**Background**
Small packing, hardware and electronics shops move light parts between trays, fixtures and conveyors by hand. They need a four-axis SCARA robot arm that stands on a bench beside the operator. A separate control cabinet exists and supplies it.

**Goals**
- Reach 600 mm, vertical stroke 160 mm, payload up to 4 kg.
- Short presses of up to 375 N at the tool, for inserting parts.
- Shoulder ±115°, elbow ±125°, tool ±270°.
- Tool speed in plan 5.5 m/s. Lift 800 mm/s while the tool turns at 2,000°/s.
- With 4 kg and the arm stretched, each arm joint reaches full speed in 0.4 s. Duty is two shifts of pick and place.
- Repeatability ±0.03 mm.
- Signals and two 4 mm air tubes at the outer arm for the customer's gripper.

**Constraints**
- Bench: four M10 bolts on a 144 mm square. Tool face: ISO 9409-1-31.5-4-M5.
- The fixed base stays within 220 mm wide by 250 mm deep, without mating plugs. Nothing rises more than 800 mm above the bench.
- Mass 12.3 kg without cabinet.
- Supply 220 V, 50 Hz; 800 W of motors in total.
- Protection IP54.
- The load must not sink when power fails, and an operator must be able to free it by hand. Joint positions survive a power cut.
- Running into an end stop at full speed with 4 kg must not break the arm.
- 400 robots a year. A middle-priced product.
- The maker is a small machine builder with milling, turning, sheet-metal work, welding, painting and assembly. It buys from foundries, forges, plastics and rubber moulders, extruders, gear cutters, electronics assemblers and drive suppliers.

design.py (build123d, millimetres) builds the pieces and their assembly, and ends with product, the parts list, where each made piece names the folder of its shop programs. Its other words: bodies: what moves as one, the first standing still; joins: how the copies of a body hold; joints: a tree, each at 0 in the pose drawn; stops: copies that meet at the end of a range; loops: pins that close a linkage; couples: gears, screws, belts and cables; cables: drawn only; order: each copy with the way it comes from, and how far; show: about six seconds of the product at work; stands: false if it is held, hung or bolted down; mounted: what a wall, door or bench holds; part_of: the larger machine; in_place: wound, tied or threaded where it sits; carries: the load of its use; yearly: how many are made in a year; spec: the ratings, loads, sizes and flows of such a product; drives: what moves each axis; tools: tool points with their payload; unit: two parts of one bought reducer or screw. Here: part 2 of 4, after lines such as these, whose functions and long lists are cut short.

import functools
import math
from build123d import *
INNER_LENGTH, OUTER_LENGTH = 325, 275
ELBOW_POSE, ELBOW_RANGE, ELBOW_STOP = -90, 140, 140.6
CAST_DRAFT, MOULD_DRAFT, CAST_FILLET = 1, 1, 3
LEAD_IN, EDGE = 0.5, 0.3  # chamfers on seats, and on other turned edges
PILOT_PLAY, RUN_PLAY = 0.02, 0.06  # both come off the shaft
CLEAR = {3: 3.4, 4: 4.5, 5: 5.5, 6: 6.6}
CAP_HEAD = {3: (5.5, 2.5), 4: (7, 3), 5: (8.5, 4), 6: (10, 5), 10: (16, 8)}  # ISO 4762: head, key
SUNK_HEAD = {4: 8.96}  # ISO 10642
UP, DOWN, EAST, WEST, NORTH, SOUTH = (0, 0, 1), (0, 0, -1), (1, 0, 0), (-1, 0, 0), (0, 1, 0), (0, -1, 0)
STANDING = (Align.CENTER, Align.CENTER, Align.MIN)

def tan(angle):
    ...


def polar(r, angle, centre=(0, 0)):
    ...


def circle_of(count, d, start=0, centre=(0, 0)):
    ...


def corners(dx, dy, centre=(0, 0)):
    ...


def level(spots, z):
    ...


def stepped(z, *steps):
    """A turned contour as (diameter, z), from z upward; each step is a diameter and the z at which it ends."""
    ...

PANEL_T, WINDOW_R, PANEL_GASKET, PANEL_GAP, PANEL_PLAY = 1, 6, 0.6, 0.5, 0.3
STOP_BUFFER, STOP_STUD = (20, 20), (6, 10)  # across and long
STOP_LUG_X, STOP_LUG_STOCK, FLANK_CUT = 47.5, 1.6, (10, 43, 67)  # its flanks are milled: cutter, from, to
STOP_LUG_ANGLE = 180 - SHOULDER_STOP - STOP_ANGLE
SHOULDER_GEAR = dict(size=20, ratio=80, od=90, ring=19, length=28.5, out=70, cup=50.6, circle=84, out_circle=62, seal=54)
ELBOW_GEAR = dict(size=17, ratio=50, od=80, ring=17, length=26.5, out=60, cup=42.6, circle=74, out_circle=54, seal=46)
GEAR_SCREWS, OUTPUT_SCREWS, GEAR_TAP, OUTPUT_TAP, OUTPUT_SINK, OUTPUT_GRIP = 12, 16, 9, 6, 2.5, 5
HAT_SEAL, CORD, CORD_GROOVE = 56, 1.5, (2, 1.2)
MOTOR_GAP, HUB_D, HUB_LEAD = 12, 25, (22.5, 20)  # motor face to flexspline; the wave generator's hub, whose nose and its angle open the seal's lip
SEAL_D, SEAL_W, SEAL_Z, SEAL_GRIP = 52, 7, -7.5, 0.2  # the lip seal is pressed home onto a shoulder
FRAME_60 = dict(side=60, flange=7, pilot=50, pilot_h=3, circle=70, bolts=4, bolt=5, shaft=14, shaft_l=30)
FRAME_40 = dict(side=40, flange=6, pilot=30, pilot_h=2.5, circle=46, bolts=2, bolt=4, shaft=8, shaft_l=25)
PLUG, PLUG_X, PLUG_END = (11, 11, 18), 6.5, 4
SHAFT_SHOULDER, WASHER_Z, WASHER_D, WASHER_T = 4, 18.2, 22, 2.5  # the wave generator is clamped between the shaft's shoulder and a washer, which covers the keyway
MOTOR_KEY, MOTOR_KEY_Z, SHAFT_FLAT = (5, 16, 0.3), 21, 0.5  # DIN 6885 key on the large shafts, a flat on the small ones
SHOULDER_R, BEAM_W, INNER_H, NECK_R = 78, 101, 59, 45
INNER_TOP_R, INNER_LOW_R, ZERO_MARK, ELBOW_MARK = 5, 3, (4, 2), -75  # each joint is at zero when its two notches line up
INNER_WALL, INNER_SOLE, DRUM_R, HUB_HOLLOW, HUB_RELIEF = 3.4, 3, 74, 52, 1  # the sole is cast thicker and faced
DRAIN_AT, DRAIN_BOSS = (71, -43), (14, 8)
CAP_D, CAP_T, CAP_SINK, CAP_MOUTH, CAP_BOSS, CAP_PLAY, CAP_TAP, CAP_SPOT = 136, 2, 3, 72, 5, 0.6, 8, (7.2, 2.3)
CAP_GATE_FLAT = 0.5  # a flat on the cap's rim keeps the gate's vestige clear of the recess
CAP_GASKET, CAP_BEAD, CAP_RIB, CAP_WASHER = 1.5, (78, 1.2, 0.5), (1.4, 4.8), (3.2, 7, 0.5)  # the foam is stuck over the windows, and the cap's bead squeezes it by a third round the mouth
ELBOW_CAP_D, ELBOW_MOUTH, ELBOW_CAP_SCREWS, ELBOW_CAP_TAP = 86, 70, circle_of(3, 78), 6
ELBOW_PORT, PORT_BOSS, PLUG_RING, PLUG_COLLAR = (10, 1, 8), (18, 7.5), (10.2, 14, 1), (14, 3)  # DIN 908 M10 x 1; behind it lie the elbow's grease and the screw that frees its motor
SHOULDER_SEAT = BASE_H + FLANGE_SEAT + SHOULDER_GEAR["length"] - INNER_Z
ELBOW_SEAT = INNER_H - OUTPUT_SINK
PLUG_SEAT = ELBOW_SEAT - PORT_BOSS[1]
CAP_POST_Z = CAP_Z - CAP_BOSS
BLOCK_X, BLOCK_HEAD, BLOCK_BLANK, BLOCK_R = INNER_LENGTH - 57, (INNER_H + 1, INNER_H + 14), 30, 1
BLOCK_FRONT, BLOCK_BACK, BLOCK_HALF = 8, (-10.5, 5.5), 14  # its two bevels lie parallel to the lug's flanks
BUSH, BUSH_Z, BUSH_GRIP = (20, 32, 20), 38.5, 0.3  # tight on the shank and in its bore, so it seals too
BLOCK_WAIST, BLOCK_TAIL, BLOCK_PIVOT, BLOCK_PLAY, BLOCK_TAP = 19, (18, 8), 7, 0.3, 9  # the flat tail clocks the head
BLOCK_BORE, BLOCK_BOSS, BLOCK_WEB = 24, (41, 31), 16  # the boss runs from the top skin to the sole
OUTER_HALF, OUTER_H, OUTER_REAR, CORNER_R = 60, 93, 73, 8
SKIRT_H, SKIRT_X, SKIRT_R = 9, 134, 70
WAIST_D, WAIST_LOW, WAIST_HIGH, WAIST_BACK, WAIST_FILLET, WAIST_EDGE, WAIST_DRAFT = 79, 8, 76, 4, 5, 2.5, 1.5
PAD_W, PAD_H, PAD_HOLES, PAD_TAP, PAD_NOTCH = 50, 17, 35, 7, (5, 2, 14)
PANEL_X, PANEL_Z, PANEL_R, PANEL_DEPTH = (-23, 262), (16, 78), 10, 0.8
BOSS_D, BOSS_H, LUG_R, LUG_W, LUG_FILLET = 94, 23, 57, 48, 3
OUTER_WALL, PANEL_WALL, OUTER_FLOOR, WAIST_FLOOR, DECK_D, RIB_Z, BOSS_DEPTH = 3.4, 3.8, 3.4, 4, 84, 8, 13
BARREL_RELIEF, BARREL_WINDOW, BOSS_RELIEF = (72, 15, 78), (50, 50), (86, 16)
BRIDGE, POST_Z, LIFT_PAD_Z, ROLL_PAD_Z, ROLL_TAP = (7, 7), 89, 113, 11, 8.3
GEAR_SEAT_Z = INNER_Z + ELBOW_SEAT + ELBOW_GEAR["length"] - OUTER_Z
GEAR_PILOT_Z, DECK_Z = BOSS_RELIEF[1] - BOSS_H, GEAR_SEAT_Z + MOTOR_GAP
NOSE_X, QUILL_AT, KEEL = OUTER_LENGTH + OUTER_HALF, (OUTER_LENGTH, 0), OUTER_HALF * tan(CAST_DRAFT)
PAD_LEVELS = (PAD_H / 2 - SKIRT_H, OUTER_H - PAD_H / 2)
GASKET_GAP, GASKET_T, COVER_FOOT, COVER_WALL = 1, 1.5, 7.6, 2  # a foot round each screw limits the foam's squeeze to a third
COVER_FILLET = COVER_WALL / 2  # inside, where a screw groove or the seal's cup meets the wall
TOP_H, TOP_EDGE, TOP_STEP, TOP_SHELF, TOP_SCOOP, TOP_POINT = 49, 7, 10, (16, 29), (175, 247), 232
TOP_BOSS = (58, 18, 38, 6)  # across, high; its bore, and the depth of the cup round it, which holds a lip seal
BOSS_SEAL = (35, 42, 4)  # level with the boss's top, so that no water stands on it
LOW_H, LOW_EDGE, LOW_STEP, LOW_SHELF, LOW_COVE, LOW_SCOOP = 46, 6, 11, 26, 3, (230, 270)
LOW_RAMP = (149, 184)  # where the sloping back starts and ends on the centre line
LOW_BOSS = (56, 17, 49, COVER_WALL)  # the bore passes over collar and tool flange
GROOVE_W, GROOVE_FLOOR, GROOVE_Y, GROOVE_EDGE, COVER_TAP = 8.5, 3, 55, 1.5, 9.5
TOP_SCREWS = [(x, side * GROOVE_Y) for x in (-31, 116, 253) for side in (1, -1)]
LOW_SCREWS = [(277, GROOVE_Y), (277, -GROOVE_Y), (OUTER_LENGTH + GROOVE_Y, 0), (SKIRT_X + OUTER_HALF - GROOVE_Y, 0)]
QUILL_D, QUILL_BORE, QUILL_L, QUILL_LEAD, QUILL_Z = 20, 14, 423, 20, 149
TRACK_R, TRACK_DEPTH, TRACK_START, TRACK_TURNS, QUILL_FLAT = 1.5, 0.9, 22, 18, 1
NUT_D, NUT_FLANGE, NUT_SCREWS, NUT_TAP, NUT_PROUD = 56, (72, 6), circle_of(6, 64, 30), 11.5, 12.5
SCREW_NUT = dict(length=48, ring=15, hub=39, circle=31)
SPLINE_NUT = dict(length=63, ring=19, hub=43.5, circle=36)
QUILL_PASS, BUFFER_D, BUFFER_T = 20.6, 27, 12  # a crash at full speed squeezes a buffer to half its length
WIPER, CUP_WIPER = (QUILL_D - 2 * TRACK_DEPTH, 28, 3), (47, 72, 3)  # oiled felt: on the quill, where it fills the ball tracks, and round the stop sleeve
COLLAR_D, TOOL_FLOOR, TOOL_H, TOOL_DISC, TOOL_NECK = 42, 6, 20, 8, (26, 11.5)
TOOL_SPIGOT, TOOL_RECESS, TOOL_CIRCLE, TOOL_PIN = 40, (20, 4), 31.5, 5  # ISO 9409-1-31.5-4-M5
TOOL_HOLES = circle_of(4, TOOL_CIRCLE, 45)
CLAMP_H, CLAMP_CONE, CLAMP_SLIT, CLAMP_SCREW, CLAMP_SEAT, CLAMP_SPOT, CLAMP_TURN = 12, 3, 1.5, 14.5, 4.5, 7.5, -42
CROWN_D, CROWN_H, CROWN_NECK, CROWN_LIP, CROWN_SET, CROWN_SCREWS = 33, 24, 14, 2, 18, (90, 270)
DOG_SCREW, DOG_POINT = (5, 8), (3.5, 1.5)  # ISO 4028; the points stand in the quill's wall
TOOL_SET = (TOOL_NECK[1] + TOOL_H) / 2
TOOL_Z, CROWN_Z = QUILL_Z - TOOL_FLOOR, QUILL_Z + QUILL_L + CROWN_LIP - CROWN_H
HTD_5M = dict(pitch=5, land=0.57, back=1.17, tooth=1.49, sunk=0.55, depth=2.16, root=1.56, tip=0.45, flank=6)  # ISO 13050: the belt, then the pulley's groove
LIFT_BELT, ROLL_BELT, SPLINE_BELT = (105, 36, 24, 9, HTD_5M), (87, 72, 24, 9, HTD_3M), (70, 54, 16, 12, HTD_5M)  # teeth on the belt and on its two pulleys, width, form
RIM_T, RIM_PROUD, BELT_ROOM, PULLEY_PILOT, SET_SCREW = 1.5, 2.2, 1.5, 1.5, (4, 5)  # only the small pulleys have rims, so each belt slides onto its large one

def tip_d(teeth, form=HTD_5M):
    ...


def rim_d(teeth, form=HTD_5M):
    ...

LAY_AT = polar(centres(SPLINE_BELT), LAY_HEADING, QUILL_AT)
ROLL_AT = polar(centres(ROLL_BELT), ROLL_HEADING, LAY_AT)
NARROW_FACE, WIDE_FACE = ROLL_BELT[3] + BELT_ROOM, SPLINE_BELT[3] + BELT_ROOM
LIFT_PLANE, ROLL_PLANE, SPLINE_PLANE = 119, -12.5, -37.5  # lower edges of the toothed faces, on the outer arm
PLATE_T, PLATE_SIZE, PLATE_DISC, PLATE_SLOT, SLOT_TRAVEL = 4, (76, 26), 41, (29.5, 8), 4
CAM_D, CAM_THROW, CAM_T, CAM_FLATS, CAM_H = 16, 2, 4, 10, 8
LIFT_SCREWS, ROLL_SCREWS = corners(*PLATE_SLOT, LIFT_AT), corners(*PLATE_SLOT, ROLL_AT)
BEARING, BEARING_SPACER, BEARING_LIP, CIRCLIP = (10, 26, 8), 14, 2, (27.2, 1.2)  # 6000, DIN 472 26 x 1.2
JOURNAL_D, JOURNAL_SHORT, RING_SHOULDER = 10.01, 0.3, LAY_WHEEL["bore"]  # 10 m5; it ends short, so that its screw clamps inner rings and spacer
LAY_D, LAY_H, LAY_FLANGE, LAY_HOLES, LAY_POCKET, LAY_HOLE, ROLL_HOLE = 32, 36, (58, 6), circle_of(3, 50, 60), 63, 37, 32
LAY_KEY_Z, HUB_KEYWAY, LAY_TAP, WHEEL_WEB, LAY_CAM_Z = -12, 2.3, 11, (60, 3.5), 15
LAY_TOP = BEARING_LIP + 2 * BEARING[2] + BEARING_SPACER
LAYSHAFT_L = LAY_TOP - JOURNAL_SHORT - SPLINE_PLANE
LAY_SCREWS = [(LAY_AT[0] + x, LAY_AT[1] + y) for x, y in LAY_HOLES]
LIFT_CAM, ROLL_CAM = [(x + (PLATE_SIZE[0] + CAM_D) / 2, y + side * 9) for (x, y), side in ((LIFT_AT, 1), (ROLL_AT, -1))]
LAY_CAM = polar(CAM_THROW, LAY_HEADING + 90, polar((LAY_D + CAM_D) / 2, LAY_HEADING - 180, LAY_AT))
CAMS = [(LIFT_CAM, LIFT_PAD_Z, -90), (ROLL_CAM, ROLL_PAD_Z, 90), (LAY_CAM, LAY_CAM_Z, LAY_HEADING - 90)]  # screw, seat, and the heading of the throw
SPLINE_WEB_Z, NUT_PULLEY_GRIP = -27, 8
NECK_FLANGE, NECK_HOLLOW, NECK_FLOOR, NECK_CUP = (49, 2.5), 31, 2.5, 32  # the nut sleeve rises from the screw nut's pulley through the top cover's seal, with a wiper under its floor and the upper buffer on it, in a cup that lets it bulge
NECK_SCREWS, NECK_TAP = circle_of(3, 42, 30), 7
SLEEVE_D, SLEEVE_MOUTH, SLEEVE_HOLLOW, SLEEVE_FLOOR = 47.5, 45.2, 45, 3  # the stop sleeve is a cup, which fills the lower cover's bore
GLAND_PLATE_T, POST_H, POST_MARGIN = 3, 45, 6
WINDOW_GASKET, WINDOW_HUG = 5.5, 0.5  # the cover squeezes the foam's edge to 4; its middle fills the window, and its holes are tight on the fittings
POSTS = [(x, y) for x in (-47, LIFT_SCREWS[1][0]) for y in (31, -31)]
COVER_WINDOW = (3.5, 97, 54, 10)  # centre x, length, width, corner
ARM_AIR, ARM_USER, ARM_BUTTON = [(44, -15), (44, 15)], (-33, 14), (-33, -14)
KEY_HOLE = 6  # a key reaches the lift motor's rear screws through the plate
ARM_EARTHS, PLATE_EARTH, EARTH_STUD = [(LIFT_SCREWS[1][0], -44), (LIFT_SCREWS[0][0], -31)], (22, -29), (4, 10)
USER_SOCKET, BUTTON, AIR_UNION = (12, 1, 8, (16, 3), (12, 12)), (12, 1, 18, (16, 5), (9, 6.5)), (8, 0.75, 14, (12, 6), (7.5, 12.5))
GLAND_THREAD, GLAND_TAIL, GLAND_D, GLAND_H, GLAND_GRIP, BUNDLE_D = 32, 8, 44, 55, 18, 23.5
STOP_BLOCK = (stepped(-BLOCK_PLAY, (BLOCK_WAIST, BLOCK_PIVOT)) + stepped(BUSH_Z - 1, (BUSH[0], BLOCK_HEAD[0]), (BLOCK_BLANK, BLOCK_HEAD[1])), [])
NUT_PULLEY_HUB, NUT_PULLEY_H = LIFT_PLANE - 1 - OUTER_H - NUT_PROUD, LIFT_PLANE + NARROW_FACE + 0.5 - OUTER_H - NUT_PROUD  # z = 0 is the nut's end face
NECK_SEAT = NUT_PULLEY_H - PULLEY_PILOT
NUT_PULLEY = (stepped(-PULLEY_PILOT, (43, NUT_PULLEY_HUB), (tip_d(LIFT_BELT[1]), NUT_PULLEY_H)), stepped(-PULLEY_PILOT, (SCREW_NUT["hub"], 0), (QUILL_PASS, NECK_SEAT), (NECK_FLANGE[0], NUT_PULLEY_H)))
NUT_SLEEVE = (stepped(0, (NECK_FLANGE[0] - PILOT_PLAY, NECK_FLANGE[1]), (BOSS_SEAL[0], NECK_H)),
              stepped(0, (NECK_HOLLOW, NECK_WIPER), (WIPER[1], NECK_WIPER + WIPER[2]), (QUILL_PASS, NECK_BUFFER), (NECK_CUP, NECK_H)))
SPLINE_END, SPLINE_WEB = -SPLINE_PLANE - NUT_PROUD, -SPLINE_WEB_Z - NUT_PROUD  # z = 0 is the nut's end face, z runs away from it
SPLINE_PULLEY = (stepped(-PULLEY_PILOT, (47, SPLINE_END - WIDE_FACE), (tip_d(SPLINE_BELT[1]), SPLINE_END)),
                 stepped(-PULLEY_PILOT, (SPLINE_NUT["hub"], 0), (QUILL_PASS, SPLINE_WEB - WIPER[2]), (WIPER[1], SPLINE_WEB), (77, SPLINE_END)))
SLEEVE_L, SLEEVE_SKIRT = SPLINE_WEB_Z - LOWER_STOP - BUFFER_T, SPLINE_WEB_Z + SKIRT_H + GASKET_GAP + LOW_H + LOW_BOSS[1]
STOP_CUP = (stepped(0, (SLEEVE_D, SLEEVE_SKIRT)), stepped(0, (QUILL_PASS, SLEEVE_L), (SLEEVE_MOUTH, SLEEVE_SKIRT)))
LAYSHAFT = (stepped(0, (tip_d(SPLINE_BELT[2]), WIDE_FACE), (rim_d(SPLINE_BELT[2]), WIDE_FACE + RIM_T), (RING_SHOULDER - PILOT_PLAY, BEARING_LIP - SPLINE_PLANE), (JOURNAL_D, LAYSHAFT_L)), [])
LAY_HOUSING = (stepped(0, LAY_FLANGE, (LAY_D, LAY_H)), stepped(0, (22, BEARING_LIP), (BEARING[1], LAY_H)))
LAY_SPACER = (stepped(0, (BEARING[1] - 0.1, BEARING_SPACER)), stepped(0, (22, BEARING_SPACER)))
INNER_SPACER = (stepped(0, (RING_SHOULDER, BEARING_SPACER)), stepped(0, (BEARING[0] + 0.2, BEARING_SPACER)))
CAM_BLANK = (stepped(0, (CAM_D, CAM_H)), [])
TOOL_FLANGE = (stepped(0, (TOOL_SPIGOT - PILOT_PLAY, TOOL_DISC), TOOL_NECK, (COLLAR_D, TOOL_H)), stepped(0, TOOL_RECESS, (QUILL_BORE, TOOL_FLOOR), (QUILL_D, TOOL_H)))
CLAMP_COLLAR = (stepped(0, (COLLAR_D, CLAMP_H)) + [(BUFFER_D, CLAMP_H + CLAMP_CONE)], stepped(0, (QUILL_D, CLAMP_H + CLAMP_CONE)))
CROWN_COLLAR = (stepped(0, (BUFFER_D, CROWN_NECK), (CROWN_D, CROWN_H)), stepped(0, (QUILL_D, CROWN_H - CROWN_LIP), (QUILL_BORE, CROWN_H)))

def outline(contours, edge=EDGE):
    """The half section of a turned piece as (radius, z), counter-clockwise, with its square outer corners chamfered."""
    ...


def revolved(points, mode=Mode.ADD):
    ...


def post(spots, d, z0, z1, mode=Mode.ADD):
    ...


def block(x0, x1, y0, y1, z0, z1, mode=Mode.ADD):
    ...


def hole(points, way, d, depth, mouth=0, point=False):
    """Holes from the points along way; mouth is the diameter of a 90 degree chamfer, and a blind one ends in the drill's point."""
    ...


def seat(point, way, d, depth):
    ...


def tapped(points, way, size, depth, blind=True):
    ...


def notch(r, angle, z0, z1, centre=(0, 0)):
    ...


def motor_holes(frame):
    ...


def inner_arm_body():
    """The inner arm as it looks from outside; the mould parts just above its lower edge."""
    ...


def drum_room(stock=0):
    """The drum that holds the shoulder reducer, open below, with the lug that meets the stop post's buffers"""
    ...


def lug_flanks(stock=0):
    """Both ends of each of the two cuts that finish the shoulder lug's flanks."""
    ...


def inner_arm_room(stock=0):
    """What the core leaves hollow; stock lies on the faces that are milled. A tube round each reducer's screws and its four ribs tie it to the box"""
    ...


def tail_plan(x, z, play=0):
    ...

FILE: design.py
def make_inner_arm():
    with BuildPart() as arm:
        add(inner_arm_body())
        add(inner_arm_room(), mode=Mode.SUBTRACT)
        add(drum_room(), mode=Mode.SUBTRACT)
        for side, (start, end) in zip((1, -1), lug_flanks(FLANK_CUT[0] / 2)):
            with BuildSketch(Plane.XY.offset(start[2])):
                with Locations(((start[0] + end[0]) / 2, (start[1] + end[1]) / 2)):
                    SlotCenterToCenter(FLANK_CUT[2] - FLANK_CUT[1], FLANK_CUT[0], rotation=side * STOP_LUG_ANGLE)
            extrude(amount=-start[2], mode=Mode.SUBTRACT)
        seat((0, 0, SHOULDER_SEAT - OUTPUT_SINK), UP, SHOULDER_GEAR["out"], OUTPUT_SINK)
        hole(level(circle_of(OUTPUT_SCREWS, SHOULDER_GEAR["out_circle"]), SHOULDER_SEAT), UP, CLEAR[3], OUTPUT_GRIP)
        hole([(0, 0, INNER_H)], DOWN, CAP_D + CAP_PLAY, CAP_SINK)
        tapped([(0, 0, CAP_POST_Z)], DOWN, 3, CAP_TAP)
        tapped([(*DRAIN_AT, 0)], UP, 5, DRAIN_BOSS[1], blind=False)
        seat((INNER_LENGTH, 0, INNER_H), DOWN, ELBOW_GEAR["out"], OUTPUT_SINK)
        hole(level(circle_of(OUTPUT_SCREWS, ELBOW_GEAR["out_circle"], centre=(INNER_LENGTH, 0)), ELBOW_SEAT), DOWN, CLEAR[3], OUTPUT_GRIP)
        tapped([(INNER_LENGTH, 0, PLUG_SEAT)], UP, ELBOW_PORT[0], PORT_BOSS[1], blind=False)
        seat((BLOCK_X, 0, INNER_H), DOWN, BUSH[1], INNER_H - BUSH_Z)
        hole([(BLOCK_X, 0, BUSH_Z)], DOWN, BLOCK_BORE, BUSH_Z - BLOCK_PIVOT)
        extrude(tail_plan(BLOCK_X, 0, BLOCK_PLAY), amount=BLOCK_PIVOT, mode=Mode.SUBTRACT)
        hole([(INNER_LENGTH, 0, 0)], UP, ELBOW_CAP_D + CAP_PLAY, PANEL_T)
        tapped([(INNER_LENGTH + x, y, PANEL_T) for x, y in ELBOW_CAP_SCREWS], UP, 3, ELBOW_CAP_TAP, blind=False)
        notch(DRUM_R - 2, -90, 0, ZERO_MARK[1])
        notch(BOSS_D / 2, ELBOW_MARK, INNER_H - ZERO_MARK[1], INNER_H, (INNER_LENGTH, 0))
    return arm.part


def cap_form():
    """The shoulder cap without its hole."""
    with BuildPart() as cap:
        with BuildSketch(Plane.XZ) as section:
            Rectangle(CAP_D / 2, CAP_T, align=Align.MIN)
            fillet(section.vertices().group_by(Axis.Y)[-1].sort_by(Axis.X)[-1], 1)
        revolve(axis=Axis.Z)
        block(-CAP_D, CAP_D, CAP_D / 2 - CAP_GATE_FLAT, CAP_D, 0, CAP_T, Mode.SUBTRACT)
        with BuildSketch():  # ribs, which carry the screw's pull out to the bead
            Circle(CAP_MOUTH / 2 - 1.5)
            Circle(CAP_MOUTH / 2 - 1.5 - CAP_RIB[0], mode=Mode.SUBTRACT)
            with PolarLocations(0, 3, angular_range=180):
                Rectangle(CAP_MOUTH - 5, CAP_RIB[0])
        extrude(amount=-CAP_RIB[1], taper=0.6)
        r, (_, wide, high) = CAP_BEAD[0] / 2, CAP_BEAD
        revolved([(r - wide, 0), (r - wide / 2, -high), (r + wide / 2, -high), (r + wide, 0)])
        revolved([(0, 0), (0, -CAP_BOSS), (4.8, -CAP_BOSS), (5, 0)])
    return cap.part


def make_shoulder_cap():
    with BuildPart() as cap:
        add(cap_form())
        hole([(0, 0, CAP_T)], DOWN, CLEAR[3], CAP_T + CAP_BOSS)
        hole([(0, 0, CAP_T)], DOWN, *CAP_SPOT)
    return cap.part


def make_cap_gasket():
    """Self-adhesive on its underside"""
    return make_ring(CAP_MOUTH, CAP_D, CAP_GASKET)


def make_elbow_cap():
    with BuildPart() as cap:
        Cylinder(ELBOW_CAP_D / 2, PANEL_T, align=STANDING)
        hole(level(ELBOW_CAP_SCREWS, 0), UP, CLEAR[3], PANEL_T)
    return cap.part


def head_plan(z):
    """The stop block's head; each bevel lies where the lug's flank is when it first touches."""
    touch = Axis((*polar(LUG_W / 2, ELBOW_STOP + 90, (INNER_LENGTH - BLOCK_X, 0)), 0), (*polar(1, ELBOW_STOP), 0))
    front, tip = touch.intersect(Plane.YZ.offset(BLOCK_FRONT)), touch.intersect(Plane.XZ.offset(-BLOCK_HALF))
    half = [(front.X, front.Y), (tip.X, tip.Y), BLOCK_BACK]
    with BuildSketch(Plane.XY.offset(z)) as plan:
        Polygon(*half, *[(x, -y) for x, y in half[::-1]], align=None)
        fillet(plan.vertices(), BLOCK_R)
    return plan.sketch


def make_stop_block():
    with BuildPart() as stop:
        revolved(outline(STOP_BLOCK))
        for plan, z0, z1 in ((head_plan(0), BLOCK_HEAD[0] - LEAD_IN, BLOCK_HEAD[1]), (tail_plan(0, 0), -BLOCK_PLAY, BLOCK_PIVOT)):
            with BuildSketch(Plane.XY.offset(z0)):
                Circle(BLOCK_BLANK)
                add(plan, mode=Mode.SUBTRACT)
            extrude(amount=z1 - z0, mode=Mode.SUBTRACT)
        tapped([(0, 0, -BLOCK_PLAY)], UP, 4, BLOCK_TAP)
    return stop.part


# Outer arm

def arm_outline(z, back, back_r, half, nose, scoop=None):
    """Plan of the outer arm or a cover at height z: an arc at the back, straight sides, and an S-curve over scoop out to the round nose."""
    centre = back + back_r
    corner = Vector(centre - math.sqrt((back_r - CORNER_R) ** 2 - (half - CORNER_R) ** 2), half - CORNER_R)
    out = (corner - Vector(centre, 0)).normalized()
    a, b = corner + out * CORNER_R, corner + (out + Vector(0, 1)).normalized() * CORNER_R

    def side(s):
        edges = [Edge.make_three_point_arc((a.X, s * a.Y, z), (b.X, s * b.Y, z), (corner.X, s * half, z))]
        if not scoop:
            return edges + [Edge.make_line((corner.X, s * half, z), (OUTER_LENGTH, s * nose, z))]
        third = (scoop[1] - scoop[0]) / 3
        return edges + [Edge.make_line((corner.X, s * half, z), (scoop[0], s * half, z)),
                        Edge.make_bezier((scoop[0], s * half, z), (scoop[0] + third, s * half, z), (scoop[1] - third, s * nose, z), (scoop[1], s * nose, z)),
                        Edge.make_line((scoop[1], s * nose, z), (OUTER_LENGTH, s * nose, z))]

    rear = Edge.make_three_point_arc((a.X, -a.Y, z), (back, 0, z), (a.X, a.Y, z))
    front = Edge.make_three_point_arc((OUTER_LENGTH, nose, z), (OUTER_LENGTH + nose, 0, z), (OUTER_LENGTH, -nose, z))
    return Wire([rear, *side(1), front, *side(-1)[::-1]])


def arm_plan(z, inset=0):
    """The outer arm's top rim."""
    return Face(arm_outline(z, inset - OUTER_REAR, OUTER_REAR - inset, OUTER_HALF - inset, OUTER_HALF - inset))


def skirt_plan(z, inset=0):
    """The shorter rim under the outer arm's front half."""
    return Face(arm_outline(z, SKIRT_X + inset, SKIRT_R - inset, OUTER_HALF - inset, OUTER_HALF - inset))


def nose_pad(z):
    with BuildSketch(Plane.XY.offset(z)) as pad:
        Polygon((NOSE_X, -PAD_W / 2), (NOSE_X, PAD_W / 2), (NOSE_X - 10, PAD_W / 2 + 6), (NOSE_X - 10, -PAD_W / 2 - 6), align=None)
    return pad.sketch


def side_panel(side, inset=0, grown=0):
    with BuildSketch(Plane.XZ.offset(side * (OUTER_HALF - inset))) as panel:
        with Locations((sum(PANEL_X) / 2, sum(PANEL_Z) / 2)):
            RectangleRounded(PANEL_X[1] - PANEL_X[0] + grown, PANEL_Z[1] - PANEL_Z[0] + grown, PANEL_R)
    return panel.sketch


@functools.cache
def outer_arm_body():
    """The outer arm as it looks from outside; the mould parts on its middle plane."""
    rise = (OUTER_HALF - WAIST_D / 2) * tan(WAIST_DRAFT)
    with BuildPart() as waist:
        with BuildSketch(Plane.XZ.rotated((0, 0, 180))):
            Polygon((WAIST_D / 2, WAIST_LOW + rise), (OUTER_HALF + 20, WAIST_LOW - rise), (OUTER_HALF + 20, WAIST_HIGH + rise), (WAIST_D / 2, WAIST_HIGH - rise), align=None)
        revolve(axis=Axis.Z)
        with BuildSketch():
            Polygon((WAIST_BACK, 0), (WAIST_BACK - 100 * tan(WAIST_DRAFT), -100), (100, -100), (100, 100), (WAIST_BACK - 100 * tan(WAIST_DRAFT), 100), align=None)
        extrude(amount=OUTER_H, mode=Mode.INTERSECT)
        fillet([e for e in waist.edges() if math.hypot((e @ 0.5).X, (e @ 0.5).Y) < OUTER_HALF + 10], WAIST_FILLET)
    with BuildPart() as pads:
        for z in PAD_LEVELS:
            extrude(nose_pad(z), amount=PAD_H / 2, both=True)
        with Locations(QUILL_AT):
            add(waist.part, mode=Mode.SUBTRACT)
    with BuildPart() as body:
        extrude(arm_plan(OUTER_H), amount=OUTER_H + KEEL, dir=DOWN)
        with BuildSketch(Plane.YZ):  # the underside's draft
            Polygon((0, -KEEL), (2 * OUTER_HALF, KEEL), (2 * OUTER_HALF, OUTER_H), (-2 * OUTER_HALF, OUTER_H), (-2 * OUTER_HALF, KEEL), align=None)
        extrude(amount=NOSE_X, both=True, mode=Mode.INTERSECT)
        extrude(skirt_plan(1), amount=SKIRT_H + 1, dir=DOWN)
        with Locations(QUILL_AT):
            add(waist.part, mode=Mode.SUBTRACT)
        around = [e for e in body.edges() if (e @ 0.5).X > OUTER_LENGTH and 0 < (e @ 0.5).Z < OUTER_H - 1]
        fillet([e for e in around if all(math.hypot(v.X - OUTER_LENGTH, v.Y) > OUTER_HALF - 0.01 for v in e.vertices())], WAIST_EDGE)
        add(pads.part)
        for side in (1, -1):
            extrude(side_panel(side), amount=-side * PANEL_DEPTH, taper=45, mode=Mode.SUBTRACT)
        with BuildSketch() as boss:
            Circle(LUG_R)
            Rectangle(LUG_R, LUG_W, align=(Align.MIN, Align.CENTER), mode=Mode.INTERSECT)
            Circle(BOSS_D / 2)
            fillet(boss.vertices().filter_by(lambda v: abs(math.hypot(v.X, v.Y) - BOSS_D / 2) < 0.01 and abs(v.Y) > 1), LUG_FILLET)
        extrude(amount=-BOSS_H)
    return body.part


@functools.cache
def outer_arm_room():
    """What the core leaves hollow above and below the floor"""
    with BuildPart() as room:
        extrude(arm_plan(OUTER_FLOOR, OUTER_WALL), amount=OUTER_H, dir=UP)
        fillet(room.edges().group_by(Axis.Z)[0], CAST_FILLET)
        for side in (1, -1):  # the wall follows the sunk panels
            extrude(side_panel(side, OUTER_WALL, OUTER_WALL), amount=side * (OUTER_WALL - PANEL_DEPTH - PANEL_WALL), taper=45, mode=Mode.SUBTRACT)
        block(OUTER_LENGTH + WAIST_BACK - 1.5 - OUTER_FLOOR, NOSE_X, -OUTER_HALF, OUTER_HALF, 0, WAIST_HIGH + WAIST_FLOOR, Mode.SUBTRACT)
        extrude(skirt_plan(0, OUTER_WALL), amount=SKIRT_H + 3, dir=DOWN)
        with BuildSketch():
            add(skirt_plan(0, OUTER_WALL))
            with Locations((OUTER_LENGTH + 8, 0)):
                Rectangle(OUTER_HALF, 2 * OUTER_HALF, align=(Align.MIN, Align.CENTER), mode=Mode.INTERSECT)
        extrude(amount=WAIST_LOW - WAIST_FLOOR, dir=UP)
    return room.part


@functools.cache
def outer_arm_inside(stock=0):
    """Decks, bosses, bridges and the quill's barrel; stock lies on the faces that are milled"""
    wall = OUTER_HALF - 2
    with BuildPart() as inside:
        post([(0, 0)], DECK_D, 1, DECK_Z + stock)
        block(-OUTER_FLOOR / 2, OUTER_FLOOR / 2, -wall, wall, 1, DECK_Z - 1)
        for y in (-30, 30):
            block(25, SKIRT_X - 10, y - OUTER_FLOOR / 2, y + OUTER_FLOOR / 2, 1, RIB_Z)
        post([QUILL_AT], WAIST_D - 1, -stock, OUTER_H + stock)
        post(TOP_SCREWS, 9, OUTER_H - BOSS_DEPTH, OUTER_H + stock)
        post(LOW_SCREWS, 9, -SKIRT_H - stock, BOSS_DEPTH - SKIRT_H)
        with Locations(*[(x - 1, y, z) for x, y, z in pad_holes()]):
            Cylinder(5, PAD_TAP + 3, rotation=(0, -90, 0), align=STANDING)
        post(ROLL_SCREWS + [ROLL_CAM], 10, 1, ROLL_PAD_Z + stock)
        post([LAY_AT], LAY_POCKET + 2 * OUTER_FLOOR, 1, LAY_FLANGE[1] + OUTER_FLOOR)
        post(LAY_SCREWS, 13.5, 1, ROLL_PAD_Z + stock)
        post([LAY_CAM], 10, 1, LAY_CAM_Z + stock)
        for x, _ in LIFT_SCREWS[:2]:
            block(x - BRIDGE[0] / 2, x + BRIDGE[0] / 2, -wall, wall, POST_Z - 2 - BRIDGE[1], POST_Z - 2)
            block(x - OUTER_WALL / 2, x + OUTER_WALL / 2, -PLATE_SLOT[1], PLATE_SLOT[1], POST_Z - 3, LIFT_PAD_Z + stock)
        post(LIFT_SCREWS, 9, POST_Z - 2 - BRIDGE[1], LIFT_PAD_Z + stock)
        block(LIFT_SCREWS[0][0], LIFT_CAM[0], LIFT_CAM[1] - 4, LIFT_CAM[1] + 4, LIFT_PAD_Z - CAM_H, LIFT_PAD_Z + stock)
        post([LIFT_CAM], 10, LIFT_PAD_Z - CAM_H, LIFT_PAD_Z + stock)
        for x, y in POSTS[:2]:
            block(x - 17, x, y - 2.5, y + 2.5, POST_Z - BOSS_DEPTH, POST_Z - 2)
        post(POSTS + ARM_EARTHS, 10, POST_Z - BOSS_DEPTH, POST_Z + stock)
    return inside.part


def barrel_relief():
    """The barrel is cored out between its two seats and opens to the rear"""
    with BuildPart() as relief:
        post([QUILL_AT], *BARREL_RELIEF)
        fillet(relief.edges().filter_by(GeomType.CIRCLE), CAST_FILLET)
        with BuildSketch(Plane.YZ.offset(OUTER_LENGTH)):
            with Locations((0, sum(BARREL_RELIEF[1:]) / 2)):
                RectangleRounded(*BARREL_WINDOW, 10)
        extrude(amount=-WAIST_D / 2 - 1)
    return relief.part


def nut_screws():
    return [(OUTER_LENGTH + x, y) for x, y in NUT_SCREWS]


def pad_holes():
    return [(NOSE_X, side * PAD_HOLES / 2, z) for z in PAD_LEVELS for side in (1, -1)]


def cam_holes():
    """Each cam's screw, its seat, and the thickness under it."""
    return [(at, z, deep) for (at, z, _), deep in zip(CAMS, (CAM_H, ROLL_PAD_Z, LAY_CAM_Z - LAY_FLANGE[1]))]


def make_outer_arm():
    with BuildPart() as arm:
        add(outer_arm_body())
        add(outer_arm_room(), mode=Mode.SUBTRACT)
        add(outer_arm_inside())
        add(barrel_relief(), mode=Mode.SUBTRACT)
        hole([(0, 0, -BOSS_H)], UP, *BOSS_RELIEF)
        seat((0, 0, GEAR_PILOT_Z), UP, ELBOW_GEAR["od"], GEAR_SEAT_Z - GEAR_PILOT_Z)
        seat((0, 0, GEAR_SEAT_Z), UP, SEAL_D, -SEAL_Z)
        seat((0, 0, DECK_Z), DOWN, FRAME_60["pilot"], MOTOR_GAP)
        tapped(level(circle_of(GEAR_SCREWS, ELBOW_GEAR["circle"]), GEAR_SEAT_Z), UP, 3, GEAR_TAP)
        tapped(level(motor_holes(FRAME_60), GEAR_SEAT_Z), UP, 5, MOTOR_GAP, blind=False)
        for z, way in ((0, UP), (OUTER_H, DOWN)):
            seat((*QUILL_AT, z), way, NUT_D, OUTER_H / 2)
            tapped(level(nut_screws(), z), way, 4, NUT_TAP)
        tapped(level(TOP_SCREWS, OUTER_H), DOWN, 4, COVER_TAP)
        tapped(level(LOW_SCREWS, -SKIRT_H), UP, 4, COVER_TAP)
        tapped(level(POSTS + ARM_EARTHS, POST_Z), DOWN, 4, COVER_TAP)
        tapped(level(LIFT_SCREWS, LIFT_PAD_Z), DOWN, 4, COVER_TAP)
        tapped(level(ROLL_SCREWS, ROLL_PAD_Z), DOWN, 4, ROLL_TAP)
        hole([(*LAY_AT, 0)], UP, LAY_POCKET, LAY_FLANGE[1])
        hole([(*LAY_AT, 0)], UP, LAY_HOLE, LAY_CAM_Z)
        with BuildSketch():
            with Locations(*LAY_SCREWS):
                SlotCenterToCenter(SLOT_TRAVEL, CLEAR[4])
        extrude(amount=ROLL_PAD_Z, mode=Mode.SUBTRACT)
        hole([(*ROLL_AT, 0)], UP, ROLL_HOLE, OUTER_FLOOR)
        for at, z, deep in cam_holes():
            tapped([(*at, z)], DOWN, 4, deep, blind=False)
        notch(BOSS_D / 2, ELBOW_MARK, -BOSS_H, ZERO_MARK[1] - BOSS_H)
        tapped(pad_holes(), WEST, 4, PAD_TAP)
        for z, toward in zip(PAD_LEVELS, (1, -1)):
            with BuildSketch(Plane.YZ.offset(NOSE_X)):
                with Locations((0, z + toward * PAD_H / 2)):
                    SlotCenterToCenter(PAD_NOTCH[2], PAD_NOTCH[0], rotation=90)
            extrude(amount=-PAD_NOTCH[1], mode=Mode.SUBTRACT)
    return arm.part


# Covers

def stacked(bands):
    """One solid from bands of outlines; each band is lofted smooth and starts where the one before ends."""
    faces = [Face(bands[0][0]), Face(bands[-1][-1])]
    for band in bands:
        faces += [f for f in Solid.make_loft(band, ruled=len(band) == 2).faces() if f.bounding_box().size.Z > 0.01]
    return Solid(Shell(faces)).fix()


def quarter(r, steps=4, to=84):
    """Rise and inset along a rounded edge of radius r."""
    return [(r * math.sin(t) / math.sin(math.radians(to)), r * (1 - math.cos(t))) for t in (math.radians(to * k / steps) for k in range(steps + 1))]


def roof_edge(r):
    """The rounded edge of a cover's roof; it runs out level, so that the grooves' fillets can follow it."""
    return quarter(r, steps=8, to=90)


def top_cover_body(wall):
    """The top cover's outside or, with a wall, the room in it."""
    def plan(z, step, edge=0):
        inset = wall + z * tan(MOULD_DRAFT) + edge
        back_r = OUTER_REAR - inset - step / 10
        start = TOP_POINT + (TOP_SCOOP[0] - TOP_POINT) * step / TOP_STEP  # the shelf runs out to a point
        return arm_outline(z, -back_r, back_r, OUTER_HALF - inset - step, OUTER_HALF - inset, (start, TOP_SCOOP[1]))

    low, high = (z - 0.7 * wall for z in TOP_SHELF)
    shelf = [plan(low + (high - low) * (t + 0.1 * math.sin(2 * math.pi * t)), TOP_STEP * (1 - math.cos(math.pi * t)) / 2) for t in (k / 8 for k in range(9))]
    edge = [plan(TOP_H - TOP_EDGE + rise, TOP_STEP, inset) for rise, inset in roof_edge(TOP_EDGE - wall)]
    return stacked([[plan(-1 if wall else 0, 0), shelf[0]], shelf, [shelf[-1], edge[0]], edge])


def lower_cover_body(wall):
    """The lower cover's outside or, with a wall, the room in it."""
    scoop = (LOW_SCOOP[0] + wall / 2, LOW_SCOOP[1] - wall / 2)  # inside, the scoop ends short of the side grooves' fillets

    def plan(z, back, step, edge=0):
        inset = wall + z * tan(MOULD_DRAFT)
        half = OUTER_HALF - inset - step - edge
        return arm_outline(z, back + inset, half + SKIRT_R - OUTER_HALF, half, OUTER_HALF - inset - edge, scoop)

    shelf = [(LOW_SHELF - LOW_EDGE + rise, SKIRT_X + inset, inset) for rise, inset in quarter(LOW_EDGE - wall)]
    foot = (LOW_SHELF - wall + 1, LOW_RAMP[0], LOW_STEP)
    edge = [(LOW_H - LOW_EDGE + rise, LOW_RAMP[1] + 2 * rise + inset + wall, LOW_STEP, inset) for rise, inset in roof_edge(LOW_EDGE - wall)]
    across, up = (LOW_COVE + wall) / (foot[2] - shelf[-1][2]), (LOW_COVE + wall) / (edge[0][0] - foot[0])  # the cove blends the shelf into the step above it
    cove = [[f + (s - f) * across * (1 - t) ** 2 + (e - f) * up * t ** 2 for s, f, e in zip(shelf[-1], foot, edge[0])] for t in (k / 4 for k in range(5))]
    shelf, cove, edge = ([plan(*section) for section in band] for band in (shelf, cove, edge))
    return stacked([[plan(-1 if wall else 0, SKIRT_X, 0), shelf[0]], shelf, [shelf[-1], cove[0]], cove, [cove[-1], edge[0]], edge])


def grooves(screws, width, z):
    """The screw grooves from z upward, open toward the nearest side, with draft."""
    with BuildPart() as cutters:
        for x, y in screws:
            heading = math.copysign(90, y) if y else 180 * (x < OUTER_LENGTH)
            with BuildSketch(Plane.XY.offset(z)):
                with Locations(polar(6, heading, (x, y))):
                    SlotCenterToCenter(12, width, rotation=heading)
            extrude(amount=TOP_H + 5, taper=-0.6)
    return cutters.part

@functools.cache
def cover_form(top, wall=0):
    """A cover's outside with its boss and screw grooves or, with a wall, the room that the mould's core fills."""
    body, high, screws, (d, rise, _, deep) = (top_cover_body, TOP_H, TOP_SCREWS, TOP_BOSS) if top else (lower_cover_body, LOW_H, LOW_SCREWS, LOW_BOSS)
    r, floor, roof = d / 2 - wall, high - wall, high + rise - wall
    with BuildPart() as boss:
        with BuildSketch(Plane.XZ) as section:
            Polygon((0, floor - 1), (r + 8, floor - 1), (r + 8, floor), (r + 0.3, floor), (r - 0.3, roof), (0, roof), align=None)
            fillet(section.vertices().filter_by(lambda v: abs(v.X - r - 0.3) < 0.01), 3 + wall)
            fillet(section.vertices().filter_by(lambda v: abs(v.X - r + 0.3) < 0.01), COVER_FILLET if wall else 3.5)
        revolve(axis=Axis.Z)
    with BuildPart() as form:
        add(body(wall))
        with Locations(QUILL_AT):
            add(boss.part)
        if wall and top:  # the cup round the lip seal
            with Locations((*QUILL_AT, high + rise - deep)):
                Cone(BOSS_SEAL[1] / 2 + 1.6, BOSS_SEAL[1] / 2 + 1.8, deep, align=STANDING, mode=Mode.SUBTRACT)
            fillet(form.edges(Select.NEW), COVER_FILLET)
        add(grooves(screws, GROOVE_W + 1.6 * wall, -GASKET_GAP if wall else GROOVE_FLOOR), mode=Mode.SUBTRACT)
        fillet(form.edges(Select.NEW).filter_by_position(Axis.Z, GROOVE_FLOOR + 1, high + 1).sort_by(Axis.X), COVER_FILLET if wall else GROOVE_EDGE)
        if not wall:
            post(screws, COVER_FOOT, -GASKET_GAP, 0)
    return form.part


def cover_window(z):
    with BuildSketch(Plane.XY.offset(z)) as window:
        with Locations((COVER_WINDOW[0], 0)):
            RectangleRounded(*COVER_WINDOW[1:])
    return window.sketch


def cover_openings(top):
    """The screw holes, the quill's bore, and the top cover's window and seal seat."""
    high, screws, (_, rise, bore, deep) = (TOP_H, TOP_SCREWS, TOP_BOSS) if top else (LOW_H, LOW_SCREWS, LOW_BOSS)
    with BuildPart() as openings:
        post(screws, CLEAR[4], -GASKET_GAP, GROOVE_FLOOR + 1)
        with Locations((*QUILL_AT, high + rise - deep)):
            Cone(bore / 2, bore / 2 + (deep + 1) * tan(MOULD_DRAFT), deep + 1, align=STANDING)
        if top:
            extrude(cover_window(TOP_H - COVER_WALL), amount=COVER_WALL + 1, taper=-3)
            post([QUILL_AT], BOSS_SEAL[1], high + rise - BOSS_SEAL[2], high + rise + 1)
    return openings.part


def make_top_cover():
    with BuildPart() as cover:
        add(cover_form(True))
        add(cover_form(True, COVER_WALL), mode=Mode.SUBTRACT)
        add(cover_openings(True), mode=Mode.SUBTRACT)
    return cover.part


def make_lower_cover():
    with BuildPart() as cover:
        add(cover_form(False))
        add(cover_form(False, COVER_WALL), mode=Mode.SUBTRACT)
        add(cover_openings(False), mode=Mode.SUBTRACT)
    return cover.part


def rim_gasket(plan, screws):
    with BuildPart() as gasket:
        with BuildSketch():
            add(plan(0))
            add(plan(0, OUTER_WALL), mode=Mode.SUBTRACT)
            with Locations(*screws):
                Circle(COVER_FOOT / 2 + 2.5)
                Circle(COVER_FOOT / 2, mode=Mode.SUBTRACT)
            add(plan(0), mode=Mode.INTERSECT)
        extrude(amount=GASKET_T, dir=UP)
    return gasket.part


def make_top_gasket():
    return rim_gasket(arm_plan, TOP_SCREWS)


def make_lower_gasket():
    return rim_gasket(skirt_plan, LOW_SCREWS)


def gland_plate_plan():
    with BuildSketch() as plan:
        with Locations(((POSTS[0][0] + POSTS[2][0]) / 2, 0)):
            RectangleRounded(POSTS[2][0] - POSTS[0][0] + 2 * POST_MARGIN, 2 * (POSTS[0][1] + POST_MARGIN), POST_MARGIN)
    return plan.sketch


def make_window_gasket():
    """Self-adhesive on its underside."""
    with BuildPart() as gasket:
        extrude(gland_plate_plan(), amount=WINDOW_GASKET)
        for spots, d in (([(0, 0)], GLAND_D - 2), ([ARM_USER], USER_SOCKET[3][0]), ([ARM_BUTTON], BUTTON[3][0]), (ARM_AIR, AIR_UNION[3][0])):
            hole(level(spots, 0), UP, d - WINDOW_HUG, WINDOW_GASKET)
    return gasket.part


def make_gland_plate():
    with BuildPart() as plate:
        extrude(gland_plate_plan(), amount=GLAND_PLATE_T)
        for spots, d in (([(0, 0)], GLAND_THREAD), ([ARM_USER], USER_SOCKET[0]), ([ARM_BUTTON], BUTTON[0]), (ARM_AIR, AIR_UNION[0])):
            hole(level(spots, 0), UP, d + PANEL_PLAY, GLAND_PLATE_T)
        hole(level(LIFT_SCREWS[1:3], 0), UP, KEY_HOLE, GLAND_PLATE_T)
        hole([(*PLATE_EARTH, 0)], UP, EARTH_STUD[0], GLAND_PLATE_T)
        hole(level(POSTS, GLAND_PLATE_T), DOWN, CLEAR[4], GLAND_PLATE_T, mouth=SUNK_HEAD[4])
    return plate.part


# Lift and roll drives

def make_motor_plate():
    """z = 0 lies on the motor's flange."""
    with BuildPart() as plate:
        with BuildSketch():
            RectangleRounded(*PLATE_SIZE, 2)
            Circle(PLATE_DISC / 2)
            SlotCenterToCenter(FRAME_40["circle"], 12, rotation=45)
            Circle(FRAME_40["pilot"] / 2 + 0.15, mode=Mode.SUBTRACT)
            with Locations(*corners(*PLATE_SLOT)):
                SlotCenterToCenter(SLOT_TRAVEL, CLEAR[4], mode=Mode.SUBTRACT)
        extrude(amount=PLATE_T)
        tapped(level(motor_holes(FRAME_40), 0), UP, 4, PLATE_T, blind=False)
    return plate.part


def cam_hexagon():
    with BuildSketch() as section:
        with Locations((-CAM_THROW, 0)):
            RegularPolygon(CAM_FLATS / 2, 6, major_radius=False, rotation=30)
    return section.sketch


def make_tension_cam():
    """A ring spanner turns it about its screw, which then locks it."""
    with BuildPart() as cam:
        revolved(outline(CAM_BLANK))
        with BuildSketch(Plane.XY.offset(CAM_T)):
            Circle(CAM_D)
            add(cam_hexagon(), mode=Mode.SUBTRACT)
        extrude(amount=CAM_H, mode=Mode.SUBTRACT)
        hole([(-CAM_THROW, 0, 0)], UP, CLEAR[4], CAM_H)
    return cam.part


def groove(count, form=HTD_5M):
    """The groove on +x of an HTD pulley as (start, middle, end, centre or None): tip radius, flank, root, flank, tip radius."""
    r, along = tip_d(count, form) / 2, Vector(polar(1, form["flank"]))
    across, root = Vector(-along.Y, along.X), Vector(r - form["depth"] + form["root"], 0)
    beside = root + across * (form["root"] + form["tip"])
    tip = beside + along * (math.sqrt((r - form["tip"]) ** 2 - beside.dot(across) ** 2) - beside.dot(along))
    land, crest, foot = tip.normalized() * r, tip - across * form["tip"], root + across * form["root"]
    side = [(land, tip + (tip.normalized() - across).normalized() * form["tip"], crest, tip), (crest, crest, foot, None)]
    other = [tuple(p and Vector(p.X, -p.Y) for p in (end, middle, start, centre)) for start, middle, end, centre in side[::-1]]
    return side + [(foot, root - (form["root"], 0), other[0][0], root)] + other


def teeth(count, z0, z1, form=HTD_5M):
    parts = groove(count, form)
    first, last = parts[0][0], parts[-1][2]
    with BuildSketch() as gap:
        with BuildLine():
            for start, middle, end, centre in parts:
                Line(start, end) if centre is None else ThreePointArc(start, middle, end)
            Polyline(last, last * 1.05, first * 1.05, first)
        make_face()
    with BuildSketch(Plane.XY.offset(z0)) as gaps:
        with PolarLocations(0, count):
            add(gap.sketch)
    extrude(gaps.sketch, amount=z1 - z0, dir=UP, mode=Mode.SUBTRACT)


def set_holes(d, z, angles=(0, 90)):
    """Radial holes in a hub of diameter d, each as its mouth and its way."""
    return [((*polar(d / 2, a), z), (*polar(-1, a), 0)) for a in angles]


def make_pulley(pulley):
    """A catalogue pulley with two set screws; the large one has a web and a DIN 6885 keyway in place of rims."""
    count, form, bore, (hub, low), rim = pulley.values()
    face, tip = (low + rim, low + rim + NARROW_FACE), tip_d(count, form)
    with BuildPart() as wheel:
        post([(0, 0)], tip, *face)
        teeth(count, *face, form)
        if rim:
            for z in (low, face[1]):
                post([(0, 0)], rim_d(count, form), z, z + rim)
        else:
            post([(0, 0)], WHEEL_WEB[0], low + WHEEL_WEB[1], face[1], Mode.SUBTRACT)
        post([(0, 0)], hub, 0, face[1])
        seat((0, 0, 0), UP, bore, face[1] + rim)
        if not rim:
            block(0, bore / 2 + HUB_KEYWAY, -MOTOR_KEY[0] / 2, MOTOR_KEY[0] / 2, 0, face[1], Mode.SUBTRACT)
        for mouth, way in set_holes(hub, low / 2):
            tapped([mouth], way, SET_SCREW[0], hub / 2, blind=False)
    return wheel.part


def make_nut_pulley():
    with BuildPart() as pulley:
        revolved(outline(NUT_PULLEY))
        teeth(LIFT_BELT[1], NUT_PULLEY_HUB, NUT_PULLEY_H)
        hole(level(circle_of(6, SCREW_NUT["circle"]), 0), UP, CLEAR[5], NUT_PULLEY_H)
        hole(level(circle_of(6, SCREW_NUT["circle"]), NUT_PULLEY_GRIP), UP, 9, NUT_PULLEY_H)
        tapped(level(NECK_SCREWS, NECK_SEAT), DOWN, 3, NECK_TAP)
    return pulley.part


def make_nut_sleeve():
    with BuildPart() as sleeve:
        revolved(outline(NUT_SLEEVE))
        hole(level(NECK_SCREWS, 0), UP, CLEAR[3], NECK_FLANGE[1])
    return sleeve.part


def make_spline_pulley():
    with BuildPart() as pulley:
        revolved(outline(SPLINE_PULLEY))
        teeth(SPLINE_BELT[1], SPLINE_END - WIDE_FACE, SPLINE_END)
        hole(level(circle_of(6, SPLINE_NUT["circle"]), 0), UP, CLEAR[5], SPLINE_WEB)
    return pulley.part


def make_stop_sleeve():
    with BuildPart() as sleeve:
        revolved(outline(STOP_CUP))
        with BuildSketch(Plane.XY.offset(SLEEVE_FLOOR)):
            Circle(SLEEVE_HOLLOW / 2)
            Circle(BUFFER_D / 2, mode=Mode.SUBTRACT)
        extrude(amount=SLEEVE_L - SLEEVE_FLOOR, mode=Mode.SUBTRACT)
        hole(level(circle_of(6, SPLINE_NUT["circle"]), 0), UP, CLEAR[5], SLEEVE_FLOOR)
    return sleeve.part


def make_pinion_rim():
    with BuildPart() as rim:
        Cylinder(rim_d(SPLINE_BELT[2]) / 2, RIM_T, align=STANDING)
        hole([(0, 0, 0)], UP, CLEAR[4], RIM_T)
    return rim.part


def keyway(key, shaft, z):
    """A DIN 6885 key seat on the +x side of a shaft."""
    with BuildSketch(Plane.YZ.offset(shaft / 2 - 0.6 * key[0])) as slot:
        with Locations((0, z)):
            SlotOverall(key[1], key[0], rotation=90)
    extrude(slot.sketch, amount=key[0], dir=EAST, mode=Mode.SUBTRACT)


def make_layshaft():
    with BuildPart() as shaft:
        revolved(outline(LAYSHAFT))
        teeth(SPLINE_BELT[2], 0, WIDE_FACE)
        keyway(MOTOR_KEY, RING_SHOULDER, LAY_KEY_Z - SPLINE_PLANE)
        tapped([(0, 0, LAYSHAFT_L)], DOWN, 4, LAY_TAP)
        tapped([(0, 0, 0)], UP, 4, LAY_TAP)
    return shaft.part


def make_lay_housing():
    with BuildPart() as housing:
        revolved(outline(LAY_HOUSING, LEAD_IN))
        post([(0, 0)], CIRCLIP[0], LAY_TOP, LAY_TOP + CIRCLIP[1] + 0.1, Mode.SUBTRACT)
        tapped(level(LAY_HOLES, 0), UP, 4, LAY_FLANGE[1], blind=False)
    return housing.part


def make_lay_spacer():
    with BuildPart() as spacer:
        revolved(outline(LAY_SPACER))
    return spacer.part


def make_inner_spacer():
    with BuildPart() as spacer:
        revolved(outline(INNER_SPACER))
    return spacer.part


# Quill fittings

def make_buffer():
    with BuildPart() as buffer:
        Cylinder(BUFFER_D / 2, BUFFER_T, align=STANDING)
        hole([(0, 0, 0)], UP, QUILL_PASS, BUFFER_T)
    return buffer.part


def make_quill_wiper():
    return make_ring(*WIPER)


def make_sleeve_wiper():
    return make_ring(*CUP_WIPER)


def make_tool_flange():
    with BuildPart() as flange:
        revolved(outline(TOOL_FLANGE, LEAD_IN))
        tapped(level(TOOL_HOLES, 0), UP, 5, TOOL_DISC, blind=False)
        hole([(TOOL_CIRCLE / 2, 0, 0)], UP, TOOL_PIN, TOOL_DISC)
        for mouth, way in set_holes(COLLAR_D, TOOL_SET):
            tapped([mouth], way, 5, COLLAR_D / 2, blind=False)
    return flange.part


def make_clamp_collar():
    with BuildPart() as collar:
        revolved(outline(CLAMP_COLLAR, LEAD_IN))
        block(0, COLLAR_D, -CLAMP_SLIT / 2, CLAMP_SLIT / 2, 0, CLAMP_H + CLAMP_CONE, Mode.SUBTRACT)
        hole([(CLAMP_SCREW, CLAMP_SEAT, CLAMP_H / 2)], NORTH, CLAMP_SPOT, COLLAR_D / 2)
        hole([(CLAMP_SCREW, 0, CLAMP_H / 2)], NORTH, CLEAR[4], COLLAR_D / 2)
        tapped([(CLAMP_SCREW, 0, CLAMP_H / 2)], SOUTH, 4, COLLAR_D / 2, blind=False)
    return collar.part


def make_crown_collar():
    with BuildPart() as collar:
        revolved(outline(CROWN_COLLAR, LEAD_IN))
        for mouth, way in set_holes(CROWN_D, CROWN_SET, CROWN_SCREWS):
            tapped([mouth], way, DOG_SCREW[0], CROWN_D / 2, blind=False)
    return collar.part


# Bought units, with the mounting sizes of their catalogues and plain insides

def make_servo_case(frame, length):
    half, reach = frame["side"] / 2, frame["circle"] / 2 * math.sqrt(0.5) - CAP_HEAD[frame["bolt"]][0] / 2 - 0.5
    with BuildPart() as case:
        with BuildSketch():
            Rectangle(2 * half, 2 * half)
            Circle(half * 4 / 3, mode=Mode.INTERSECT)
        extrude(amount=-length)
        with BuildSketch(Plane.XY.offset(-frame["flange"])):
            with Locations(*corners(reach + 10, reach + 10)):
                RectangleRounded(20, 20, 4)
        extrude(amount=-length, mode=Mode.SUBTRACT)
        post([(0, 0)], frame["pilot"] - PILOT_PLAY, 0, frame["pilot_h"])
        for x in (-PLUG_X, PLUG_X):  # keyed power and encoder plugs in their sockets
            block(x - PLUG[0] / 2, x + PLUG[0] / 2, half - 4, half + PLUG[1], PLUG_END - length, PLUG_END + PLUG[2] - length)
        hole(level(motor_holes(frame), 0), DOWN, CLEAR[frame["bolt"]], frame["flange"])
        hole([(0, 0, frame["pilot_h"])], DOWN, frame["shaft"] + 3 + RUN_PLAY, length - 12)
        hole([(0, 0, -12)], DOWN, half + 0.6, length - 40)
    return case.part


def make_servo_shaft(frame, length):
    d, end, large = frame["shaft"], frame["shaft_l"], frame is FRAME_60
    shoulder = SHAFT_SHOULDER if large else frame["pilot_h"]
    with BuildPart() as shaft:
        revolved(outline((stepped(16 - length, (d + 3, 28.05 - length), (frame["side"] / 2, -12.05), (d + 3, shoulder), (d - PILOT_PLAY, end)), [])))
        if large:
            keyway(MOTOR_KEY, d, MOTOR_KEY_Z)
            hole([(0, 0, end)], DOWN, 5, 12)
        else:
            block(d / 2 - SHAFT_FLAT, d, -d, d, shoulder + 2, end, Mode.SUBTRACT)
    return shaft.part


def make_key(key):
    """DIN 6885 A; z = 0 is the floor of its seat."""
    width, length, edge = key
    with BuildPart() as bar:
        with BuildSketch():
            SlotOverall(length, width)
        extrude(amount=width)
        chamfer(bar.faces().sort_by(Axis.Z)[0].edges() + bar.faces().sort_by(Axis.Z)[-1].edges(), edge)
    return bar.part


def cord_groove(bore, z0):
    r = bore / 2 - 0.2
    revolved([(r, z0), (r + CORD_GROOVE[0], z0), (r + CORD_GROOVE[0], z0 + CORD_GROOVE[1]), (r, z0 + CORD_GROOVE[1])], Mode.SUBTRACT)


def make_flexspline(gear):
    """The hat-shaped flexspline with the outer ring of the crossed roller bearing."""
    cup, race, rim, mid = gear["cup"] / 2, gear["out"] / 2 + RUN_PLAY / 2, (gear["od"] - PILOT_PLAY) / 2, gear["ring"] / 2 + 1
    with BuildPart() as hat:
        revolved([(cup, 0), (rim - LEAD_IN, 0), (rim, LEAD_IN), (rim, gear["ring"]), (race, gear["ring"]), (race, mid + 3), (race + 3, mid), (race, mid - 3), (race, 2.5),
                  (cup + 0.5, 2.5), (cup + 0.5, gear["length"] - 1), (cup, gear["length"] - 1)])
        cord_groove(HAT_SEAL, 0)
        hole(level(circle_of(GEAR_SCREWS, gear["circle"]), 0), UP, 3.5, gear["ring"])
    return hat.part


def make_circular_spline(gear):
    """The rigid toothed ring with the bearing's inner ring: the output."""
    bore, rim, mid = gear["cup"] / 2 + 0.55, (gear["out"] - PILOT_PLAY) / 2, gear["ring"] / 2 + 1
    with BuildPart() as ring:
        revolved([(bore + 1, 3), (rim, 3), (rim, mid - 3), (rim + 3, mid), (rim, mid + 3), (rim, gear["length"] - EDGE), (rim - EDGE, gear["length"]), (bore, gear["length"]), (bore, gear["length"] - 10), (bore + 1, gear["length"] - 11)])
        cord_groove(gear["seal"], gear["length"] - CORD_GROOVE[1])
        hole(level(circle_of(OUTPUT_SCREWS, gear["out_circle"]), gear["length"]), DOWN, 3, OUTPUT_TAP)
    return ring.part


def make_wave_generator(gear):
    top, start, (nose, angle) = gear["length"] - 1, SHAFT_SHOULDER - MOTOR_GAP, HUB_LEAD
    outside = [(nose, start)] + stepped(start + (HUB_D - nose) / 2 / tan(angle), (HUB_D, top - 10), (gear["cup"] - 12, top - 8), (gear["cup"] - RUN_PLAY, top))
    with BuildPart() as cam:
        revolved(outline((outside, stepped(start, (FRAME_60["shaft"], WASHER_Z), (WASHER_D + 1, top)))))
        block(0, FRAME_60["shaft"] / 2 + HUB_KEYWAY, -MOTOR_KEY[0] / 2, MOTOR_KEY[0] / 2, start, WASHER_Z, Mode.SUBTRACT)
    return cam.part


def make_o_ring(bore):
    with BuildPart() as ring:
        Torus((bore + CORD) / 2, CORD / 2)
    return ring.part


def make_lip_seal():
    """25 x 52 x 7; the open side faces +z."""
    r, rim = (HUB_D - SEAL_GRIP) / 2, (SEAL_D + SEAL_GRIP) / 2
    with BuildPart() as seal:
        revolved([(r + 1.5, 0), (rim - 0.5, 0), (rim, 0.7), (rim, SEAL_W - 0.7), (rim - 0.5, SEAL_W), (rim - 2.5, SEAL_W), (rim - 2.5, 2), (r + 2.5, 2), (r + 2.5, 6.5), (r + 1.5, 6.5), (r, 5), (r + 1.5, 2)])
    return seal.part


def make_boss_seal():
    """Without a spring; its lip points to +z, the outside."""
    r, rim, high = (BOSS_SEAL[0] - SEAL_GRIP) / 2, (BOSS_SEAL[1] + SEAL_GRIP) / 2, BOSS_SEAL[2]
    with BuildPart() as seal:
        revolved([(r + 1.5, 0), (rim - 0.4, 0), (rim, 0.6), (rim, high), (r + 1.2, high), (r, high - 0.6), (r, high - 1), (r + 1.5, high - 2)])
    return seal.part


def make_stop_buffer():
    """z = 0 lies on its seat, and the stud points to -z."""
    d, length = STOP_BUFFER
    with BuildPart() as buffer:
        revolved([*shank(*STOP_STUD), (STOP_STUD[0] / 2, 0), (d / 2, 0), (d / 2, length - 1), (d / 2 - 1, length), (0, length)])
    return buffer.part


def make_screw_plug():
    size, _, length = ELBOW_PORT
    with BuildPart() as plug:
        revolved(outline((stepped(-length, (size, 0), PLUG_COLLAR), [])))
        hexagon(5, PLUG_COLLAR[1] - 5, PLUG_COLLAR[1], Mode.SUBTRACT)
    return plug.part


def spline_tracks(r, z0, z1, mode):
    post(circle_of(4, QUILL_D + 2 * (TRACK_R - TRACK_DEPTH), 45), 2 * r, z0, z1, mode)


def make_quill():
    """The hollow shaft with its helical and its four straight ball tracks; flats at its foot take the set screws, and holes at its head the dog points."""
    middle = QUILL_D / 2 + TRACK_R - TRACK_DEPTH
    with BuildPart() as turn:
        with BuildLine() as path:
            Helix(QUILL_LEAD, QUILL_LEAD, middle)
        with BuildSketch(Plane.XZ):
            with Locations((middle, 0)):
                Circle(TRACK_R)
        sweep(path=path.line, is_frenet=True)
    with BuildPart() as quill:
        revolved(outline((stepped(0, (QUILL_D - PILOT_PLAY, QUILL_L)), stepped(0, (QUILL_BORE, QUILL_L))), LEAD_IN))
        for k in range(TRACK_TURNS):
            with Locations(Pos(0, 0, TRACK_START + k * QUILL_LEAD) * Rot(0, 0, 100)):
                add(turn.part, mode=Mode.SUBTRACT)
        spline_tracks(TRACK_R, 0, QUILL_L, Mode.SUBTRACT)
        with Locations(*[Pos(0, 0, TOOL_SET - TOOL_FLOOR) * Rot(0, 0, a) * Pos(QUILL_D / 2, 0) for a in (0, 90)]):
            Box(2 * QUILL_FLAT, QUILL_D / 2, 5.2, mode=Mode.SUBTRACT)
        for mouth, way in set_holes(QUILL_D, CROWN_Z + CROWN_SET - QUILL_Z, CROWN_SCREWS):
            hole([mouth], way, DOG_POINT[0], QUILL_D / 2)
    return quill.part


def nut_race(nut, play):
    """The rotating nut's outside, with the two rows of its support bearing; z = 0 is the flange's seat."""
    r, rows = (nut["hub"] - PILOT_PLAY + play) / 2, (3 - nut["ring"], NUT_FLANGE[1] - 3)
    return [point for z in rows for point in ((r, z - 2), (r + 2, z), (r, z + 2))], r


def make_nut_housing(nut):
    race, r = nut_race(nut, RUN_PLAY)
    body = (NUT_D - PILOT_PLAY) / 2
    with BuildPart() as housing:
        revolved([(r, -nut["ring"]), (body - LEAD_IN, -nut["ring"]), (body, LEAD_IN - nut["ring"]), (body, 0), (NUT_FLANGE[0] / 2, 0), (NUT_FLANGE[0] / 2, NUT_FLANGE[1]), (r, NUT_FLANGE[1]), *race[::-1]])
        hole(level(NUT_SCREWS, 0), UP, CLEAR[4], NUT_FLANGE[1])
    return housing.part
